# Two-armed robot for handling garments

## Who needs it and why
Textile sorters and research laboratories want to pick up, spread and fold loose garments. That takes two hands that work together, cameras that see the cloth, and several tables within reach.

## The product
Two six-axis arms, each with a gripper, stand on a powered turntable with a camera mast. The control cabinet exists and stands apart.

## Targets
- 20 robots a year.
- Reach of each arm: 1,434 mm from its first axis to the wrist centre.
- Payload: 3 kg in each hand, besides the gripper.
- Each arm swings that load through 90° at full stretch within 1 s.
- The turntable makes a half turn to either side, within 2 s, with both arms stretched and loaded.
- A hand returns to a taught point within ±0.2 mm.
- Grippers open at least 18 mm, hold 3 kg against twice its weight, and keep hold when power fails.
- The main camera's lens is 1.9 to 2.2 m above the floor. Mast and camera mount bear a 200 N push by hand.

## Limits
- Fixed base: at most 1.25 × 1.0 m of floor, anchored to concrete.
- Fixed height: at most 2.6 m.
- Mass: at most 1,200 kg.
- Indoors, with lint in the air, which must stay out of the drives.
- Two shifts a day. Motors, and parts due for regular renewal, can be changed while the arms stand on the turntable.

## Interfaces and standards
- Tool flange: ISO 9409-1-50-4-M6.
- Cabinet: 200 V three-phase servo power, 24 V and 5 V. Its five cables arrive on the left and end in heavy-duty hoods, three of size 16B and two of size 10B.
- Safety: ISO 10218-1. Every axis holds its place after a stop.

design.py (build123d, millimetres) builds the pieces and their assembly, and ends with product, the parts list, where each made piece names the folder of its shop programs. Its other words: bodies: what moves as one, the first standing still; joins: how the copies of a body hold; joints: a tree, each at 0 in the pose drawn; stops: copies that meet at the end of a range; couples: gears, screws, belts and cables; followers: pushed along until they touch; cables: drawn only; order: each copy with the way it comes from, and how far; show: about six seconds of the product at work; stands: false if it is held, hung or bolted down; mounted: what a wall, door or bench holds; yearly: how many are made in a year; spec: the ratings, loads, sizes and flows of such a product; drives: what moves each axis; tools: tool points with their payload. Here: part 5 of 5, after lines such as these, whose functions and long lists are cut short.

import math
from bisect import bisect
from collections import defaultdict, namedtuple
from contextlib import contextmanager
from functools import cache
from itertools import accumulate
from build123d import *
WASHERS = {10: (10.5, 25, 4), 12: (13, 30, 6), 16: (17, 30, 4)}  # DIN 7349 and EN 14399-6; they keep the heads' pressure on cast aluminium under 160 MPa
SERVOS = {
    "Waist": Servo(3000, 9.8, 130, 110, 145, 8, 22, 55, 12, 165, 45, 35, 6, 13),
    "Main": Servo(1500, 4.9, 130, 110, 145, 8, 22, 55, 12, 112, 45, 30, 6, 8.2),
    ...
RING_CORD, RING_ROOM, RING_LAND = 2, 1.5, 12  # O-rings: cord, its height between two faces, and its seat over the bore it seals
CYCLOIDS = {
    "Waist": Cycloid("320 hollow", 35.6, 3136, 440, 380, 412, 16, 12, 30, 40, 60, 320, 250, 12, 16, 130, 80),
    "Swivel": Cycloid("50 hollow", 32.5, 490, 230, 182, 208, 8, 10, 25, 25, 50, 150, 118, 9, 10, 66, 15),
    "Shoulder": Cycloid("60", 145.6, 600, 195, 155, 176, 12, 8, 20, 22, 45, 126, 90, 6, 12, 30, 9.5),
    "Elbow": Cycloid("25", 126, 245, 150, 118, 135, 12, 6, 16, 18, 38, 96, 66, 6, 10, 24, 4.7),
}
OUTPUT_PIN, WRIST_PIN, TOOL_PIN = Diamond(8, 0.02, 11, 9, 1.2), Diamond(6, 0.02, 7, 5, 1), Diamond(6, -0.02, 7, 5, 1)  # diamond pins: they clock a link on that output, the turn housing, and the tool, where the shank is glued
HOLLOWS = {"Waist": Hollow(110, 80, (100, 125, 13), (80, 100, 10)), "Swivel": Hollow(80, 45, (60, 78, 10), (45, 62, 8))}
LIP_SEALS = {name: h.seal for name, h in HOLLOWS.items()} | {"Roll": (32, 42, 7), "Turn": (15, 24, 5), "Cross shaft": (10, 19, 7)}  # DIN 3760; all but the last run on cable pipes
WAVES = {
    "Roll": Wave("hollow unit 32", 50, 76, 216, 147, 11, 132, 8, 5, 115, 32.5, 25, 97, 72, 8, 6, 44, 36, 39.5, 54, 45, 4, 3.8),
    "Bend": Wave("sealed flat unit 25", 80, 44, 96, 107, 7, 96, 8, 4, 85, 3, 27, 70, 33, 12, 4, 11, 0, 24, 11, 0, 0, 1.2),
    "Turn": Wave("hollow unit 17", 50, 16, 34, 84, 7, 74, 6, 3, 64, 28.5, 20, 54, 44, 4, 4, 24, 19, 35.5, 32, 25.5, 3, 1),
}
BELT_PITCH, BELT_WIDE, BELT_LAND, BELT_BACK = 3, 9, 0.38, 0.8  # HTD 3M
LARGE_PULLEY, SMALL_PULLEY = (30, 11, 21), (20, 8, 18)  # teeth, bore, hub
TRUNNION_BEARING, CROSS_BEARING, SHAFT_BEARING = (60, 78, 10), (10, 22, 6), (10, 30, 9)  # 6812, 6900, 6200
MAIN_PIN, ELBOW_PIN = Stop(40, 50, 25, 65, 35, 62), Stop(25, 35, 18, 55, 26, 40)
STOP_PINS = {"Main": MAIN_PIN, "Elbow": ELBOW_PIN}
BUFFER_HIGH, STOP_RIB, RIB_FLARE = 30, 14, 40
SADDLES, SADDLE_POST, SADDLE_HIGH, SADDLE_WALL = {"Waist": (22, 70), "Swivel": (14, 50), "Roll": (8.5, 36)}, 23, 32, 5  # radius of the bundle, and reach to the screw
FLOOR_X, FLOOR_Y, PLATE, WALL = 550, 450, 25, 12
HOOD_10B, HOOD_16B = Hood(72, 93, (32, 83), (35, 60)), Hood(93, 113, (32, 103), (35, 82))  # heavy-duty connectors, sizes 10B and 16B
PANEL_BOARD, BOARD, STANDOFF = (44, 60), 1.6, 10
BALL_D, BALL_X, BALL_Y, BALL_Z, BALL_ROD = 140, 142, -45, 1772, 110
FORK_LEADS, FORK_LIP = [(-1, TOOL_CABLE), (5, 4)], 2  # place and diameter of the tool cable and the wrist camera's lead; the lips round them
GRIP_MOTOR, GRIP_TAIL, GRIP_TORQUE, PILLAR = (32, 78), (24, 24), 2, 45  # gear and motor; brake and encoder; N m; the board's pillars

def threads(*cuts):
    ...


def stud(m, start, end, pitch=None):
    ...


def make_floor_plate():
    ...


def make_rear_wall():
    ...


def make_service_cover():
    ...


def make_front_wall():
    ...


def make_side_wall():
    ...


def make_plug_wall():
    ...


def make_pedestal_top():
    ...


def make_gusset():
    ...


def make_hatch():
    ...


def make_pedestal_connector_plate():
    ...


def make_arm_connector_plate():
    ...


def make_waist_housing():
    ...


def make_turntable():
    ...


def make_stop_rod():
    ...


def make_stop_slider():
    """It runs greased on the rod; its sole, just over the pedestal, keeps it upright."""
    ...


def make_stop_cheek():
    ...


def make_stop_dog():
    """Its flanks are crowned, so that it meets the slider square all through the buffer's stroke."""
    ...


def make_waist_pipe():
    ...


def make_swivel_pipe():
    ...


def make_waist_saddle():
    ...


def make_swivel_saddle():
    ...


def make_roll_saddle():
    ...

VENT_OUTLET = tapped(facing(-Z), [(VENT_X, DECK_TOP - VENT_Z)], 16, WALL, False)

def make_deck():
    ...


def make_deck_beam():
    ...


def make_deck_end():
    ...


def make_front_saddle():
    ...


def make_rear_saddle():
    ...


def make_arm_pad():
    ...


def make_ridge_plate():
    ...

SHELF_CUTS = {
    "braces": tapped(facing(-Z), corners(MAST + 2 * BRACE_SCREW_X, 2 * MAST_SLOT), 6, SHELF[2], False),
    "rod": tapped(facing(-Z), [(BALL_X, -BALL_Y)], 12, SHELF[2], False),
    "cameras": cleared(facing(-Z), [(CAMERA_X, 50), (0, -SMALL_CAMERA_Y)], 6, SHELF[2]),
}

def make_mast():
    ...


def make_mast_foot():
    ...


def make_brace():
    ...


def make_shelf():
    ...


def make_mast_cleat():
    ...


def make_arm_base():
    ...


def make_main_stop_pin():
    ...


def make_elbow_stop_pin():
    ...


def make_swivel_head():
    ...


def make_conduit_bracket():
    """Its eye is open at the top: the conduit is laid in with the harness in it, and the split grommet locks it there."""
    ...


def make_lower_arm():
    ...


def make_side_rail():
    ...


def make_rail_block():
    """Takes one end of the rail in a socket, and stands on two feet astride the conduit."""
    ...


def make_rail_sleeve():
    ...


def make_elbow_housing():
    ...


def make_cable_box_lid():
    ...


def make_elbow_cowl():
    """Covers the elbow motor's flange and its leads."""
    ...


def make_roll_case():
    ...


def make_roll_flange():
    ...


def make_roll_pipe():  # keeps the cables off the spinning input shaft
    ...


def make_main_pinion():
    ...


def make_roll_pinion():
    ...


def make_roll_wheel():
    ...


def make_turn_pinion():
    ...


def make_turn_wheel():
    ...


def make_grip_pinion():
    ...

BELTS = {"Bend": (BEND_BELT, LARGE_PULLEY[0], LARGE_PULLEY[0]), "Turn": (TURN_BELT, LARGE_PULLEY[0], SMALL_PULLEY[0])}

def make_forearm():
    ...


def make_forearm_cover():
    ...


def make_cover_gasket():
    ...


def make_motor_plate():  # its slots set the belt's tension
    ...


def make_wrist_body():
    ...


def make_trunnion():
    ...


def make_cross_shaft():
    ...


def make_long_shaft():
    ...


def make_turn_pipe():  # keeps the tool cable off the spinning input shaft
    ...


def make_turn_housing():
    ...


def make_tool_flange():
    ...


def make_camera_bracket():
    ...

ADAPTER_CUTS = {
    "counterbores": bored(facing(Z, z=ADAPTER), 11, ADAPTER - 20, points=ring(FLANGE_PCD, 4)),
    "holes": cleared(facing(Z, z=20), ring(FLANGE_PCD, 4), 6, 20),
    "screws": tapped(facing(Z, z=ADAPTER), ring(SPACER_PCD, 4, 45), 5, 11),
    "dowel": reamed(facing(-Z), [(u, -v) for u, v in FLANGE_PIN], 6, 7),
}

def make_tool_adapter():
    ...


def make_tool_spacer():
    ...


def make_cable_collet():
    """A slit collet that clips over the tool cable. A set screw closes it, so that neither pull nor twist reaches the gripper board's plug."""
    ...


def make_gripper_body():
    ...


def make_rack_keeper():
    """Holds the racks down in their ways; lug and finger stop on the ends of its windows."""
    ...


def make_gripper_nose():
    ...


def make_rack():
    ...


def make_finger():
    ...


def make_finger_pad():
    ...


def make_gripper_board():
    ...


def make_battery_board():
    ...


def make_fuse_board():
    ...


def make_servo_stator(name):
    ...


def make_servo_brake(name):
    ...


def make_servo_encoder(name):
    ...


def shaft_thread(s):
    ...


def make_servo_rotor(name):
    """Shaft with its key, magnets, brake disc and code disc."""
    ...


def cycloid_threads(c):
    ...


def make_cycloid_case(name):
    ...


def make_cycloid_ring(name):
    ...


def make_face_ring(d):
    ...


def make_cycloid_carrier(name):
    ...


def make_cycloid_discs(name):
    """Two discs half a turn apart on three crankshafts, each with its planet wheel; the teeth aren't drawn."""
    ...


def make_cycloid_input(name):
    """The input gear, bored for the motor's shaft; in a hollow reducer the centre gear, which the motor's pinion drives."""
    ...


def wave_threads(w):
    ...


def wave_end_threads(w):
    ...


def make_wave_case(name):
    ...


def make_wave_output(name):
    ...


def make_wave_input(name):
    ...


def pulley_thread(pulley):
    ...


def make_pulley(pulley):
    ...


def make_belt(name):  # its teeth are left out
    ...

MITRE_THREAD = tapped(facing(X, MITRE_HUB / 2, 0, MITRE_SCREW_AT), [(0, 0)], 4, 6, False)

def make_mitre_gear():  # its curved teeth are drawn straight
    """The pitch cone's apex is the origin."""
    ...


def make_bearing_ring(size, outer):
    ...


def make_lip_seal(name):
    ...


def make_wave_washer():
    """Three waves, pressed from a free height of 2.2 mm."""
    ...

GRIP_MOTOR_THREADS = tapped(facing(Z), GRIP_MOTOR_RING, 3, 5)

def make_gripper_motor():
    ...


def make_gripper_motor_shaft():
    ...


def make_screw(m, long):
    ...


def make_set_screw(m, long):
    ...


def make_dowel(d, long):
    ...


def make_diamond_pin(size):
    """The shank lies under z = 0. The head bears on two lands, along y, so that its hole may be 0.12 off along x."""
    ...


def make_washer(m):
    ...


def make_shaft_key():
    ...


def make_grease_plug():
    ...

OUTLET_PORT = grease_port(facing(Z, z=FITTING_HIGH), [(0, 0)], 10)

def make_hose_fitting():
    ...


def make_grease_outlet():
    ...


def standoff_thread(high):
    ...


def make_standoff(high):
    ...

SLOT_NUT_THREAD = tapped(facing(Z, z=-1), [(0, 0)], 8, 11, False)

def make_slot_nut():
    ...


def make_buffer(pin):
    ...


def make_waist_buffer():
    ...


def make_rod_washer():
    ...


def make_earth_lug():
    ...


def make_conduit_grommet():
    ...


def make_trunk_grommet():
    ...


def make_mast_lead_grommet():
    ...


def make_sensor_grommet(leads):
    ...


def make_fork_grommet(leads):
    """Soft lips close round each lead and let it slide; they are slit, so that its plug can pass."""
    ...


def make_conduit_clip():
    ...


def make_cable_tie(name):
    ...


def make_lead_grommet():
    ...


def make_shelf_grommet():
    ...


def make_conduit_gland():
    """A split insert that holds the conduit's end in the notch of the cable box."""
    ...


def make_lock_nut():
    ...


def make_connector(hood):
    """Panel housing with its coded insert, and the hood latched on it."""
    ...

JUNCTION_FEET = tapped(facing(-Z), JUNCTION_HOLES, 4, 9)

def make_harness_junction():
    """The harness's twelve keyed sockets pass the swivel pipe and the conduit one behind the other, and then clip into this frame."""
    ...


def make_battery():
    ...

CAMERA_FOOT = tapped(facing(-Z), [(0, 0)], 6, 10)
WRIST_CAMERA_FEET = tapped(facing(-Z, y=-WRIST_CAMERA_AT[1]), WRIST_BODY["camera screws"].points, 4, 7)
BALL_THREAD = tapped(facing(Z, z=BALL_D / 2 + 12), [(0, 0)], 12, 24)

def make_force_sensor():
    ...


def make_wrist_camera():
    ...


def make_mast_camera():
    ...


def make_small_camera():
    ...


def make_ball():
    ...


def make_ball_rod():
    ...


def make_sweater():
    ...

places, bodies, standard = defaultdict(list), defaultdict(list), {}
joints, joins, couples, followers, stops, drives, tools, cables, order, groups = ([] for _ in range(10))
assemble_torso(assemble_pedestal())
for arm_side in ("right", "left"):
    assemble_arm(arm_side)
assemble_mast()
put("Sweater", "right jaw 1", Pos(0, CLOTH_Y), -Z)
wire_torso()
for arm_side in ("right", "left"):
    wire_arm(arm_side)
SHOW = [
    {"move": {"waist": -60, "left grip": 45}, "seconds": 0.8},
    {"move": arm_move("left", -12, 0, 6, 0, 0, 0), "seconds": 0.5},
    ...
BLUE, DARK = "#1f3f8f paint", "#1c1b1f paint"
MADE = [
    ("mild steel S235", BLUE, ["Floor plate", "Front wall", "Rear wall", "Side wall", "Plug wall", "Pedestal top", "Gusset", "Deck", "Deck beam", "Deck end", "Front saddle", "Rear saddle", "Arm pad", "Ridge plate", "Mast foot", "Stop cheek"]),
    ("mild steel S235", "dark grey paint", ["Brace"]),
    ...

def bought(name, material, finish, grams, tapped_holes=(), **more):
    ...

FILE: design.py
def piece_list():
    pieces = {name: {"folder": name.lower().replace(" ", "_"), "material": material, "finish": finish} for material, finish, names in MADE for name in names}
    pieces["Bright tool spacer"] = {**pieces["Tool spacer"], "finish": "#6f706c paint"}
    pieces["Shelf"]["threads"] = threads(SHELF_CUTS["rod"])
    for size, s in SERVOS.items():
        name = f"AC servo motor 200 V {s.watts} W, {s.torque} N m, {s.side} mm flange, with keyed shaft, shaft seal, 24 V brake and absolute encoder"
        for part, finish, share in (("stator", DARK, 0.58), ("rotor", "steel", 0.22), ("brake", DARK, 0.16), ("encoder", "black plastic", 0.04)):
            pieces[f"{size} servo {part}"] = bought(name, "steel", finish, 1000 * s.kg * share, [shaft_thread(s)] if part == "rotor" and s.end_screw else [])
    for size, c in CYCLOIDS.items():
        name = f"cycloidal reducer {c.size}, {c.ratio} to 1, {c.rated} N m, with main bearings{', centre gear bearing' * (size in HOLLOWS)} and output seal"
        gear_share = 0.08 if size in HOLLOWS else 0.025
        for part, finish, share in (("case", "blackened steel" if size in HOLLOWS else BLUE, 0.44 - gear_share), ("carrier", "steel", 0.34), ("discs", "steel", 0.22), ("input", "steel", gear_share)):
            pieces[f"{size} reducer {part}"] = bought(name, "bearing steel", finish, 1000 * c.kg * share, [cycloid_threads(c)] * (part == "carrier"))
        pieces[f"{size} O-ring"] = bought(f"O-ring {c.body - 2 * RING_CORD} x {RING_CORD} NBR", "rubber NBR", "black rubber", c.body / 80)
    for size, w in WAVES.items():
        name = f"strain wave reducer, {w.size}, {w.ratio} to 1, {w.rated} N m, with crossed roller bearing"
        shares = (0.68, 0.2, 0.12) if w.bore else (0.47, 0.5, 0.03)
        for part, holes, share in zip(("case", "output", "input"), ([], [wave_threads(w)], [wave_end_threads(w)] if w.bore else []), shares):
            pieces[f"{size} reducer {part}"] = bought(name, "alloy steel", "steel", 1000 * w.kg * share, holes)
    for bore, d, wide in (HOLLOWS["Waist"].bearing, TRUNNION_BEARING, CROSS_BEARING, SHAFT_BEARING):
        for part, share in (("inner", 0.3), ("outer", 0.7)):
            pieces[f"Bearing {bore}x{d} {part}"] = bought(f"sealed ball bearing {bore} x {d} x {wide}, clearance C3", "bearing steel", "steel", 0.0043 * (d * d - bore * bore) * wide * share)
    for size, seal in LIP_SEALS.items():
        pieces[f"{size} lip seal"] = bought("rotary shaft seal {} x {} x {}, type A, {}".format(*seal, "fkm" if size == "Cross shaft" else "nbr"), "rubber", "black rubber", 0.0015 * (seal[1] ** 2 - seal[0] ** 2) * seal[2])
    for m, (bore, d, thick) in WASHERS.items():
        pieces[f"Washer M{m}"] = bought(f"heavy washer {bore} x {d} x {thick}, hardened", "steel", "blackened steel", 0.0062 * (d * d - bore * bore) * thick)
    for size, pin in STOP_PINS.items():
        pieces[f"{size} buffer"] = bought(f"polyurethane buffer sleeve {pin.sleeve} x {pin.shank - 0.5} x {BUFFER_HIGH}, 90 Shore A", "rubber", "black rubber", 0.001 * (pin.sleeve**2 - pin.shank**2) * BUFFER_HIGH)
    for size, (r, _) in SADDLES.items():
        pieces[f"{size} cable tie"] = bought(f"cable tie 4.8 wide, for a {2 * r + SADDLE_WALL:g} mm bundle", "PA6", "black plastic", 0.06 * r, flexible=True)
    for name, high in (("Standoff", STANDOFF), ("Board pillar", PILLAR)):
        pieces[name] = bought(f"brass board pillar M3, {high} high, with a 6 mm stud", "brass", "brass", 0.21 * high, threads=stud(3, 0, -6) + threads(standoff_thread(high)))
    for pulley in (LARGE_PULLEY, SMALL_PULLEY):
        pieces[f"Pulley {pulley[0]}T"] = bought(f"timing pulley HTD 3M, {pulley[0]} teeth, 9 mm belt, bore {pulley[1]} with keyway", "aluminium 6061", "aluminium", 0.7 * pulley[0], [pulley_thread(pulley)])
    for size, (teeth, _, _) in BELTS.items():
        pieces[f"{size} belt"] = bought(f"timing belt round-tooth 3 mm, 9 wide, endless, {teeth * BELT_PITCH} long, {teeth} teeth", "rubber", "black rubber", 0.06 * teeth, flexible=True)
    gear_motor = f"planetary gear motor {GRIP_MOTOR[0]} mm, 24 V 0.8 A, 50 rpm, {GRIP_TORQUE} N m, with spring-applied brake and encoder"
    return pieces | standard | {
        "Mitre gear": bought("spiral mitre gear of a lapped pair, module 1.25, 20 teeth, hardened, bore 8 with keyway", "steel", "steel", 28, [MITRE_THREAD]),
        "Gripper motor": bought(gear_motor, "steel", "zinc steel", 380, [GRIP_MOTOR_THREADS]),
        "Gripper motor shaft": bought(gear_motor, "steel", "steel", 8),
        "Grease plug": bought("screw plug DIN908 M10x1, steel, hexagon socket 5, with captive seal", "steel", "zinc steel", 7, threads=stud(10, 0, -8, 1)),
        "Hose fitting": bought("push-in fitting M10x1 for an 8 mm grease hose", "brass", "brass", 22, threads=stud(10, 0, -8, 1)),
        "Grease outlet": bought("bulkhead fitting M16 for an 8 mm grease hose, port M10x1", "brass", "brass", 70, threads=stud(VENT_OUTLET.d, 0, -WALL) + threads(OUTLET_PORT)),
        "Diamond pin 8": bought("diamond locating pin, hardened, shank 8 p6 x 11, head 7.96 x 9 with 1.2 mm lands", "steel", "steel", 6.2),
        "Diamond pin 6": bought("diamond locating pin, hardened, shank 6 p6 x 7, head 5.96 x 5 with 1 mm lands", "steel", "steel", 2.2),
        "Tool pin": bought("diamond locating pin, hardened, shank 5.98 x 7 for gluing, head 5.96 x 5 with 1 mm lands", "steel", "steel", 2.2),
        "Shaft key": bought("round-ended parallel key 2 x 2 x 10", "steel", "steel", 0.3),
        "Wave washer": bought("wave washer 24.7 x 29.6 x 0.4 for a 30 mm bearing seat, 45 N at 1.5 mm", "spring steel", "blackened steel", 0.7, flexible=True),
        "Slot nut": bought("slot nut M8 for a 10 mm slot", "steel", "zinc steel", 19, [SLOT_NUT_THREAD]),
        "Waist buffer": bought("polyurethane hollow buffer 70 x 29.5 x 125, 92 Shore A, 35 kN at 50 mm", "rubber", "black rubber", 480),
        "Rail sleeve": bought("flanged compression limiter for M6, 9 x 20, flange 14", "steel", "blackened steel", 5.5),
        "Rod washer": bought("heavy washer 17 x 45 x 6, hardened", "steel", "blackened steel", 64),
        "Earth lug": bought("angled ring terminal M6, tinned", "copper", "zinc steel", 3),
        "Connector": bought("heavy-duty connector size 10B, three signal modules, 50 V 4 A, coded, housing and hood", "aluminium", "grey paint", 260),
        "Power connector": bought("heavy-duty connector size 16B, 250 V, 40 A on 9 contacts and 10 A on 24, coded, housing and hood", "aluminium", "grey paint", 380),
        "Waist connector": bought("heavy-duty connector size 16B, 250 V, 70 A on 4 contacts, with brake and screened encoder modules, coded, housing and hood", "aluminium", "grey paint", 380),
        "Harness junction": bought("harness junction frame with twelve clip-in keyed plugs, 250 V 23 A", "PA6", "black plastic", 90, [JUNCTION_FEET]),
        "Battery": bought("encoder battery pack 3.6 V 2 Ah, primary cells, fused, with keyed plug", "ABS", "black plastic", 45),
        "Force sensor": bought("six-axis force and torque sensor 24 V 2 W, ISO 9409-1-50-4-M6", "aluminium", "dark grey paint", 420, [ADAPTER_CUTS["screws"]]),
        "Wrist camera": bought("depth camera 5 V 2.5 W, 180 mm bar", "ABS", "black plastic", 170, [WRIST_CAMERA_FEET]),
        "Mast camera": bought("colour camera with lens on a pan head, 24 V 8 W", "aluminium", DARK, 950, [CAMERA_FOOT]),
        "Small camera": bought("machine vision camera with lens, 24 V 3 W", "aluminium", DARK, 130, [CAMERA_FOOT]),
        "Ball": bought("calibration ball 140 mm with M12 insert", "HDPE", "#e8762c plastic", 180, [BALL_THREAD]),
        "Conduit grommet": bought("split grommet with strain-relief rib for a 40 mm hole in 5 mm plate", "rubber", "black rubber", 7),
        "Trunk grommet": bought("split grommet with strain relief for a 56 mm hole, cables of 20 and 10 mm", "rubber", "black rubber", 38),
        "Mast lead grommet": bought("split grommet with strain relief for a 56 mm hole, two cables of 6 mm", "rubber", "black rubber", 44),
        "Sensor grommet": bought("split grommet with strain relief for a 12 mm hole, cable of 4 mm", "rubber", "black rubber", 2),
        "Blind grommet": bought("blind grommet for a 12 mm hole", "rubber", "black rubber", 2),
        "Fork grommet": bought("grommet with soft slit lips for a 20 mm hole in an 8 mm wall, sliding cable of 6 mm", "rubber", "black rubber", 3),
        "Twin fork grommet": bought("grommet with soft slit lips for a 20 mm hole in an 8 mm wall, sliding cables of 6 and 4 mm", "rubber", "black rubber", 3),
        "Conduit clip": bought("conduit clip with strain-relief rib, for a 34.5 mm conduit, M5", "PA6", "black plastic", 16),
        "Lead grommet": bought("long open grommet for a 24 mm hole", "rubber", "black rubber", 7),
        "Shelf grommet": bought("open grommet for a 12 mm hole in 12 mm plate", "rubber", "black rubber", 2),
        "Conduit gland": bought("split cable entry grommet with strain relief, for a 34.5 mm conduit", "rubber", "black rubber", 17),
        "Lock nut": {"bought": "ISO4032 M12", "finish": "blackened steel"},
        "Ball rod": {"bought": f"ROD M12x{BALL_ROD}", "finish": "blackened steel"},
        "Sweater": bought("knitted sweater", "fabric", "#544e40 fabric", 450, prop=True),
    }


def copies(name, piece):
    return [place * piece for place in places[name]]


if __name__ == "__main__":
    assembly = Compound(children=[
        *copies("Floor plate", make_floor_plate()),  # Floor plate
        *copies("Front wall", make_front_wall()),  # Front wall
        *copies("Rear wall", make_rear_wall()),  # Rear wall
        *copies("Side wall", make_side_wall()),  # Side wall
        *copies("Plug wall", make_plug_wall()),  # Plug wall
        *copies("Pedestal top", make_pedestal_top()),  # Pedestal top
        *copies("Gusset", make_gusset()),  # Gusset
        *copies("Deck", make_deck()),  # Deck
        *copies("Deck beam", make_deck_beam()),  # Deck beam
        *copies("Deck end", make_deck_end()),  # Deck end
        *copies("Front saddle", make_front_saddle()),  # Front saddle
        *copies("Rear saddle", make_rear_saddle()),  # Rear saddle
        *copies("Arm pad", make_arm_pad()),  # Arm pad
        *copies("Ridge plate", make_ridge_plate()),  # Ridge plate
        *copies("Mast foot", make_mast_foot()),  # Mast foot
        *copies("Stop cheek", make_stop_cheek()),  # Stop cheek
        *copies("Stop dog", make_stop_dog()),  # Stop dog
        *copies("Stop slider", make_stop_slider()),  # Stop slider
        *copies("Stop rod", make_stop_rod()),  # Stop rod
        *copies("Main stop pin", make_main_stop_pin()),  # Main stop pin
        *copies("Elbow stop pin", make_elbow_stop_pin()),  # Elbow stop pin
        *copies("Service cover", make_service_cover()),  # Service cover
        *copies("Pedestal connector plate", make_pedestal_connector_plate()),  # Pedestal connector plate
        *copies("Arm connector plate", make_arm_connector_plate()),  # Arm connector plate
        *copies("Conduit bracket", make_conduit_bracket()),  # Conduit bracket
        *copies("Cable box lid", make_cable_box_lid()),  # Cable box lid
        *copies("Hatch", make_hatch()),  # Hatch
        *copies("Side rail", make_side_rail()),  # Side rail
        *copies("Rail block", make_rail_block()),  # Rail block
        *copies("Camera bracket", make_camera_bracket()),  # Camera bracket
        *copies("Motor plate", make_motor_plate()),  # Motor plate
        *copies("Brace", make_brace()),  # Brace
        *copies("Waist pipe", make_waist_pipe()),  # Waist pipe
        *copies("Swivel pipe", make_swivel_pipe()),  # Swivel pipe
        *copies("Trunnion", make_trunnion()),  # Trunnion
        *copies("Cross shaft", make_cross_shaft()),  # Cross shaft
        *copies("Long shaft", make_long_shaft()),  # Long shaft
        *copies("Rack", make_rack()),  # Rack
        *copies("Rack keeper", make_rack_keeper()),  # Rack keeper
        *copies("Main pinion", make_main_pinion()),  # Main pinion
        *copies("Roll pinion", make_roll_pinion()),  # Roll pinion
        *copies("Roll wheel", make_roll_wheel()),  # Roll wheel
        *copies("Turn pinion", make_turn_pinion()),  # Turn pinion
        *copies("Turn wheel", make_turn_wheel()),  # Turn wheel
        *copies("Grip pinion", make_grip_pinion()),  # Grip pinion
        *copies("Finger", make_finger()),  # Finger
        *copies("Waist housing", make_waist_housing()),  # Waist housing
        *copies("Turntable", make_turntable()),  # Turntable

        *copies("Arm base", make_arm_base()),  # Arm base
        *copies("Swivel head", make_swivel_head()),  # Swivel head
        *copies("Lower arm", make_lower_arm()),  # Lower arm
        *copies("Elbow housing", make_elbow_housing()),  # Elbow housing
        *copies("Forearm", make_forearm()),  # Forearm
        *copies("Forearm cover", make_forearm_cover()),  # Forearm cover
        *copies("Roll case", make_roll_case()),  # Roll case
        *copies("Roll flange", make_roll_flange()),  # Roll flange
        *copies("Turn housing", make_turn_housing()),  # Turn housing
        *copies("Tool flange", make_tool_flange()),  # Tool flange
        *copies("Wrist body", make_wrist_body()),  # Wrist body
        *copies("Tool adapter", make_tool_adapter()),  # Tool adapter
        *copies("Gripper body", make_gripper_body()),  # Gripper body
        *copies("Mast cleat", make_mast_cleat()),  # Mast cleat
        *copies("Tool spacer", make_tool_spacer()),  # Tool spacer
        *copies("Shelf", make_shelf()),  # Shelf
        *copies("Mast", make_mast()),  # Mast
        *copies("Roll pipe", make_roll_pipe()),  # Roll pipe
        *copies("Turn pipe", make_turn_pipe()),  # Turn pipe
        *copies("Elbow cowl", make_elbow_cowl()),  # Elbow cowl
        *copies("Gripper nose", make_gripper_nose()),  # Gripper nose
        *copies("Waist saddle", make_waist_saddle()),  # Waist saddle
        *copies("Swivel saddle", make_swivel_saddle()),  # Swivel saddle
        *copies("Roll saddle", make_roll_saddle()),  # Roll saddle
        *copies("Cable collet", make_cable_collet()),  # Cable collet
        *copies("Cover gasket", make_cover_gasket()),  # Cover gasket
        *copies("Finger pad", make_finger_pad()),  # Finger pad
        *copies("Battery board", make_battery_board()),  # Battery board
        *copies("Fuse board", make_fuse_board()),  # Fuse board
        *copies("Gripper board", make_gripper_board()),  # Gripper board
        *copies("Bright tool spacer", make_tool_spacer()),  # Bright tool spacer
        *copies("Waist servo stator", make_servo_stator("Waist")),  # Waist servo stator
        *copies("Waist servo rotor", make_servo_rotor("Waist")),  # Waist servo rotor
        *copies("Waist servo brake", make_servo_brake("Waist")),  # Waist servo brake
        *copies("Waist servo encoder", make_servo_encoder("Waist")),  # Waist servo encoder
        *copies("Main servo stator", make_servo_stator("Main")),  # Main servo stator
        *copies("Main servo rotor", make_servo_rotor("Main")),  # Main servo rotor
        *copies("Main servo brake", make_servo_brake("Main")),  # Main servo brake
        *copies("Main servo encoder", make_servo_encoder("Main")),  # Main servo encoder
        *copies("Elbow servo stator", make_servo_stator("Elbow")),  # Elbow servo stator
        *copies("Elbow servo rotor", make_servo_rotor("Elbow")),  # Elbow servo rotor
        *copies("Elbow servo brake", make_servo_brake("Elbow")),  # Elbow servo brake
        *copies("Elbow servo encoder", make_servo_encoder("Elbow")),  # Elbow servo encoder
        *copies("Roll servo stator", make_servo_stator("Roll")),  # Roll servo stator
        *copies("Roll servo rotor", make_servo_rotor("Roll")),  # Roll servo rotor
        *copies("Roll servo brake", make_servo_brake("Roll")),  # Roll servo brake
        *copies("Roll servo encoder", make_servo_encoder("Roll")),  # Roll servo encoder
        *copies("Wrist servo stator", make_servo_stator("Wrist")),  # Wrist servo stator
        *copies("Wrist servo rotor", make_servo_rotor("Wrist")),  # Wrist servo rotor
        *copies("Wrist servo brake", make_servo_brake("Wrist")),  # Wrist servo brake
        *copies("Wrist servo encoder", make_servo_encoder("Wrist")),  # Wrist servo encoder
        *copies("Waist reducer case", make_cycloid_case("Waist")),  # Waist reducer case
        *copies("Waist reducer carrier", make_cycloid_carrier("Waist")),  # Waist reducer carrier
        *copies("Waist reducer discs", make_cycloid_discs("Waist")),  # Waist reducer discs
        *copies("Waist reducer input", make_cycloid_input("Waist")),  # Waist reducer input
        *copies("Waist O-ring", make_cycloid_ring("Waist")),  # Waist O-ring
        *copies("Swivel reducer case", make_cycloid_case("Swivel")),  # Swivel reducer case
        *copies("Swivel reducer carrier", make_cycloid_carrier("Swivel")),  # Swivel reducer carrier
        *copies("Swivel reducer discs", make_cycloid_discs("Swivel")),  # Swivel reducer discs
        *copies("Swivel reducer input", make_cycloid_input("Swivel")),  # Swivel reducer input
        *copies("Swivel O-ring", make_cycloid_ring("Swivel")),  # Swivel O-ring
        *copies("Shoulder reducer case", make_cycloid_case("Shoulder")),  # Shoulder reducer case
        *copies("Shoulder reducer carrier", make_cycloid_carrier("Shoulder")),  # Shoulder reducer carrier
        *copies("Shoulder reducer discs", make_cycloid_discs("Shoulder")),  # Shoulder reducer discs
        *copies("Shoulder reducer input", make_cycloid_input("Shoulder")),  # Shoulder reducer input
        *copies("Shoulder O-ring", make_cycloid_ring("Shoulder")),  # Shoulder O-ring
        *copies("Elbow reducer case", make_cycloid_case("Elbow")),  # Elbow reducer case
        *copies("Elbow reducer carrier", make_cycloid_carrier("Elbow")),  # Elbow reducer carrier
        *copies("Elbow reducer discs", make_cycloid_discs("Elbow")),  # Elbow reducer discs
        *copies("Elbow reducer input", make_cycloid_input("Elbow")),  # Elbow reducer input
        *copies("Elbow O-ring", make_cycloid_ring("Elbow")),  # Elbow O-ring
        *copies("Roll reducer case", make_wave_case("Roll")),  # Roll reducer case
        *copies("Roll reducer output", make_wave_output("Roll")),  # Roll reducer output
        *copies("Roll reducer input", make_wave_input("Roll")),  # Roll reducer input
        *copies("Bend reducer case", make_wave_case("Bend")),  # Bend reducer case
        *copies("Bend reducer output", make_wave_output("Bend")),  # Bend reducer output
        *copies("Bend reducer input", make_wave_input("Bend")),  # Bend reducer input
        *copies("Turn reducer case", make_wave_case("Turn")),  # Turn reducer case
        *copies("Turn reducer output", make_wave_output("Turn")),  # Turn reducer output
        *copies("Turn reducer input", make_wave_input("Turn")),  # Turn reducer input
        *copies("Bearing 100x125 inner", make_bearing_ring(HOLLOWS["Waist"].bearing, False)),  # Bearing 100x125 inner
        *copies("Bearing 100x125 outer", make_bearing_ring(HOLLOWS["Waist"].bearing, True)),  # Bearing 100x125 outer
        *copies("Bearing 60x78 inner", make_bearing_ring(TRUNNION_BEARING, False)),  # Bearing 60x78 inner
        *copies("Bearing 60x78 outer", make_bearing_ring(TRUNNION_BEARING, True)),  # Bearing 60x78 outer
        *copies("Bearing 10x22 inner", make_bearing_ring(CROSS_BEARING, False)),  # Bearing 10x22 inner
        *copies("Bearing 10x22 outer", make_bearing_ring(CROSS_BEARING, True)),  # Bearing 10x22 outer
        *copies("Bearing 10x30 inner", make_bearing_ring(SHAFT_BEARING, False)),  # Bearing 10x30 inner
        *copies("Bearing 10x30 outer", make_bearing_ring(SHAFT_BEARING, True)),  # Bearing 10x30 outer
        *copies("Waist lip seal", make_lip_seal("Waist")),  # Waist lip seal
        *copies("Swivel lip seal", make_lip_seal("Swivel")),  # Swivel lip seal
        *copies("Roll lip seal", make_lip_seal("Roll")),  # Roll lip seal
        *copies("Turn lip seal", make_lip_seal("Turn")),  # Turn lip seal
        *copies("Cross shaft lip seal", make_lip_seal("Cross shaft")),  # Cross shaft lip seal
        *copies("Wave washer", make_wave_washer()),  # Wave washer
        *copies("Shaft key", make_shaft_key()),  # Shaft key
        *copies("Pulley 30T", make_pulley(LARGE_PULLEY)),  # Pulley 30T
        *copies("Pulley 20T", make_pulley(SMALL_PULLEY)),  # Pulley 20T
        *copies("Bend belt", make_belt("Bend")),  # Bend belt
        *copies("Turn belt", make_belt("Turn")),  # Turn belt
        *copies("Mitre gear", make_mitre_gear()),  # Mitre gear
        *copies("Gripper motor", make_gripper_motor()),  # Gripper motor
        *copies("Gripper motor shaft", make_gripper_motor_shaft()),  # Gripper motor shaft
        *copies("Grease plug", make_grease_plug()),  # Grease plug
        *copies("Hose fitting", make_hose_fitting()),  # Hose fitting
        *copies("Grease outlet", make_grease_outlet()),  # Grease outlet
        *copies("Standoff", make_standoff(STANDOFF)),  # Standoff
        *copies("Board pillar", make_standoff(PILLAR)),  # Board pillar
        *copies("Slot nut", make_slot_nut()),  # Slot nut
        *copies("Main buffer", make_buffer(MAIN_PIN)),  # Main buffer
        *copies("Elbow buffer", make_buffer(ELBOW_PIN)),  # Elbow buffer
        *copies("Waist buffer", make_waist_buffer()),  # Waist buffer
        *copies("Rod washer", make_rod_washer()),  # Rod washer
        *copies("Rail sleeve", make_rail_sleeve()),  # Rail sleeve
        *copies("Earth lug", make_earth_lug()),  # Earth lug
        *copies("Connector", make_connector(HOOD_10B)),  # Connector
        *copies("Power connector", make_connector(HOOD_16B)),  # Power connector
        *copies("Waist connector", make_connector(HOOD_16B)),  # Waist connector
        *copies("Harness junction", make_harness_junction()),  # Harness junction
        *copies("Battery", make_battery()),  # Battery
        *copies("Force sensor", make_force_sensor()),  # Force sensor
        *copies("Wrist camera", make_wrist_camera()),  # Wrist camera
        *copies("Mast camera", make_mast_camera()),  # Mast camera
        *copies("Small camera", make_small_camera()),  # Small camera
        *copies("Ball", make_ball()),  # Ball
        *copies("Conduit grommet", make_conduit_grommet()),  # Conduit grommet
        *copies("Trunk grommet", make_trunk_grommet()),  # Trunk grommet
        *copies("Mast lead grommet", make_mast_lead_grommet()),  # Mast lead grommet
        *copies("Sensor grommet", make_sensor_grommet(1)),  # Sensor grommet
        *copies("Blind grommet", make_sensor_grommet(0)),  # Blind grommet
        *copies("Fork grommet", make_fork_grommet(FORK_LEADS[:1])),  # Fork grommet
        *copies("Twin fork grommet", make_fork_grommet(FORK_LEADS)),  # Twin fork grommet
        *copies("Lead grommet", make_lead_grommet()),  # Lead grommet
        *copies("Shelf grommet", make_shelf_grommet()),  # Shelf grommet
        *copies("Conduit gland", make_conduit_gland()),  # Conduit gland
        *copies("Conduit clip", make_conduit_clip()),  # Conduit clip
        *copies("Waist cable tie", make_cable_tie("Waist")),  # Waist cable tie
        *copies("Swivel cable tie", make_cable_tie("Swivel")),  # Swivel cable tie
        *copies("Roll cable tie", make_cable_tie("Roll")),  # Roll cable tie
        *copies("Lock nut", make_lock_nut()),  # Lock nut
        *copies("Ball rod", make_ball_rod()),  # Ball rod
        *copies("Sweater", make_sweater()),  # Sweater
        *copies("Washer M10", make_washer(10)),  # Washer M10
        *copies("Washer M12", make_washer(12)),  # Washer M12
        *copies("Washer M16", make_washer(16)),  # Washer M16
        *copies("Bright screw M4x16", make_screw(4, 16)),  # Bright screw M4x16
        *copies("Bright screw M4x50", make_screw(4, 50)),  # Bright screw M4x50
        *copies("Bright screw M6x12", make_screw(6, 12)),  # Bright screw M6x12
        *copies("Bright screw M10x12", make_screw(10, 12)),  # Bright screw M10x12
        *copies("Dowel 6x12", make_dowel(6, 12)),  # Dowel 6x12
        *copies("Diamond pin 8", make_diamond_pin(OUTPUT_PIN)),  # Diamond pin 8
        *copies("Diamond pin 6", make_diamond_pin(WRIST_PIN)),  # Diamond pin 6
        *copies("Tool pin", make_diamond_pin(TOOL_PIN)),  # Tool pin
        *copies("Dowel 12x40", make_dowel(12, 40)),  # Dowel 12x40
        *copies("Face O-ring 36", make_face_ring(36)),  # Face O-ring 36
        *copies("Face O-ring 42", make_face_ring(42)),  # Face O-ring 42
        *copies("Face O-ring 78", make_face_ring(78)),  # Face O-ring 78
        *copies("Face O-ring 95", make_face_ring(95)),  # Face O-ring 95
        *copies("Face O-ring 110", make_face_ring(110)),  # Face O-ring 110
        *copies("Face O-ring 142", make_face_ring(142)),  # Face O-ring 142
        *copies("Screw M3x8", make_screw(3, 8)),  # Screw M3x8
        *copies("Screw M3x10", make_screw(3, 10)),  # Screw M3x10
        *copies("Screw M3x12", make_screw(3, 12)),  # Screw M3x12
        *copies("Screw M4x8", make_screw(4, 8)),  # Screw M4x8
        *copies("Screw M4x10", make_screw(4, 10)),  # Screw M4x10
        *copies("Screw M4x12", make_screw(4, 12)),  # Screw M4x12
        *copies("Screw M4x16", make_screw(4, 16)),  # Screw M4x16
        *copies("Screw M4x25", make_screw(4, 25)),  # Screw M4x25
        *copies("Screw M5x12", make_screw(5, 12)),  # Screw M5x12
        *copies("Screw M5x16", make_screw(5, 16)),  # Screw M5x16
        *copies("Screw M5x20", make_screw(5, 20)),  # Screw M5x20
        *copies("Screw M5x30", make_screw(5, 30)),  # Screw M5x30
        *copies("Screw M6x12", make_screw(6, 12)),  # Screw M6x12
        *copies("Screw M6x16", make_screw(6, 16)),  # Screw M6x16
        *copies("Screw M6x20", make_screw(6, 20)),  # Screw M6x20
        *copies("Screw M6x25", make_screw(6, 25)),  # Screw M6x25
        *copies("Screw M6x30", make_screw(6, 30)),  # Screw M6x30
        *copies("Screw M6x50", make_screw(6, 50)),  # Screw M6x50
        *copies("Screw M8x16", make_screw(8, 16)),  # Screw M8x16
        *copies("Screw M8x25", make_screw(8, 25)),  # Screw M8x25
        *copies("Screw M8x35", make_screw(8, 35)),  # Screw M8x35
        *copies("Screw M10x40", make_screw(10, 40)),  # Screw M10x40
        *copies("Screw M10x45", make_screw(10, 45)),  # Screw M10x45
        *copies("Screw M12x25", make_screw(12, 25)),  # Screw M12x25
        *copies("Screw M12x35", make_screw(12, 35)),  # Screw M12x35
        *copies("Screw M12x40", make_screw(12, 40)),  # Screw M12x40
        *copies("Screw M12x45", make_screw(12, 45)),  # Screw M12x45
        *copies("Screw M12x50", make_screw(12, 50)),  # Screw M12x50
        *copies("Screw M16x30", make_screw(16, 30)),  # Screw M16x30
        *copies("Screw M16x45", make_screw(16, 45)),  # Screw M16x45
        *copies("Screw M16x50", make_screw(16, 50)),  # Screw M16x50
        *copies("Set screw M3x3", make_set_screw(3, 3)),  # Set screw M3x3
        *copies("Set screw M4x4", make_set_screw(4, 4)),  # Set screw M4x4
        *copies("Set screw M4x10", make_set_screw(4, 10)),  # Set screw M4x10
        *copies("Set screw M5x5", make_set_screw(5, 5)),  # Set screw M5x5
        *copies("Set screw M6x6", make_set_screw(6, 6)),  # Set screw M6x6
    ])

product = {
    "name": "Dual-arm robot on a turntable",
    "yearly": 20,
    "pieces": piece_list(),
    "bodies": dict(bodies),
    "joins": joins,
    "joints": joints,
    "couples": couples,
    "followers": followers,
    "stops": stops,
    "drives": drives,
    "tools": tools,
    # The controller stands in a cabinet of its own; all below comes through the five plugs on the pedestal.
    # Rails: 200 V three-phase from 13 servo amplifiers; 24 V 10 A, switched, for brakes and gripper motors; 24 V 2 A for force sensor,
    #   gripper encoders and mast cameras; 5 V 3 A for servo encoders and wrist camera; 3.6 V from a battery behind each connector plate:
    #   the pedestal's joins the waist encoder's lead at plug 1, an arm's joins its six encoders' leads at the arm's signal plug.
    # Plug 1: waist motor (15 A, 45 A peak) on 70 A contacts and its brake by the 14 mm lead, its encoder by the 6 mm lead.
    # Plugs 2 and 4, and the arm bases' power plugs: the 20 mm trunk of each arm. Swivel, shoulder (8 A, 24 A peak) and elbow (6 A,
    #   17 A peak) have nine 40 A contacts and 1.5 mm2; roll (2.8 A, 8.5 A peak), bend and turn (1.6 A, 5 A peak) and the six brakes
    #   have 21 of the 10 A contacts and 0.5 mm2. Swivel and shoulder branch off in the base by 8 mm leads; the 12 mm harness goes on
    #   through the conduit to the junction in the cable box, and from there to elbow (7 mm), roll (6 mm), bend and turn (5 mm).
    #   With the 10 mm signal cable it fills 31% of the conduit's 28 mm bore.
    # Plugs 3 and 5: the 10 mm trunk of each arm with six encoders and the tool's lines, by the same ways; and a mast camera each.
    # The 6 mm tool cable, whose plug passes the turn pipe, ends on the gripper board. Its OPEN and SHUT lines come from the switched rail and
    #   themselves feed the H-bridge, which holds the motor to its rated 0.8 A, and lift its brake. When the encoder stands, the controller
    #   drops the line and the brake keeps the grip. The force sensor plugs into that board; the wrist camera has a 4 mm lead from the junction.
    # Stop: the two-channel buttons on cabinet and pendant drop two contactors ahead of the amplifiers, and the switched rail;
    #   all 15 brakes then close by their springs. The robot has no fan: the motors give their heat to the castings.
    # Protection: each rail has its breaker in the cabinet, and each brake, OPEN and SHUT output of the switched rail a 2 A fuse there.
    #   Just behind plugs 3 and 5 each OPEN and SHUT line (0.86 A) passes a 1.25 A fuse on the fuse board, which guards the tool cable's
    #   0.34 mm2 cores, its 3 A plug, the gripper board's 1.5 A tracks and the brake's lead.
    # Earth comes with the power plugs to a lug in the pedestal and in each arm base, and with each motor's lead to the link that
    #   carries it; lower arm and wrist hold only sheathed cable.
    # In the hollow axes the leads are loose cores in sleeves, with slack to twist between their ties; they are drawn as round cables
    "cables": cables,
    "order": groups + order,
    "show": SHOW,
    "stands": False,
    "mounted": ["Floor plate-1"],
    "spec": {"grams": 1_060_000, "volts": 200},  # two arms of 130 kg; pedestal, torso and mast are an estimate
}
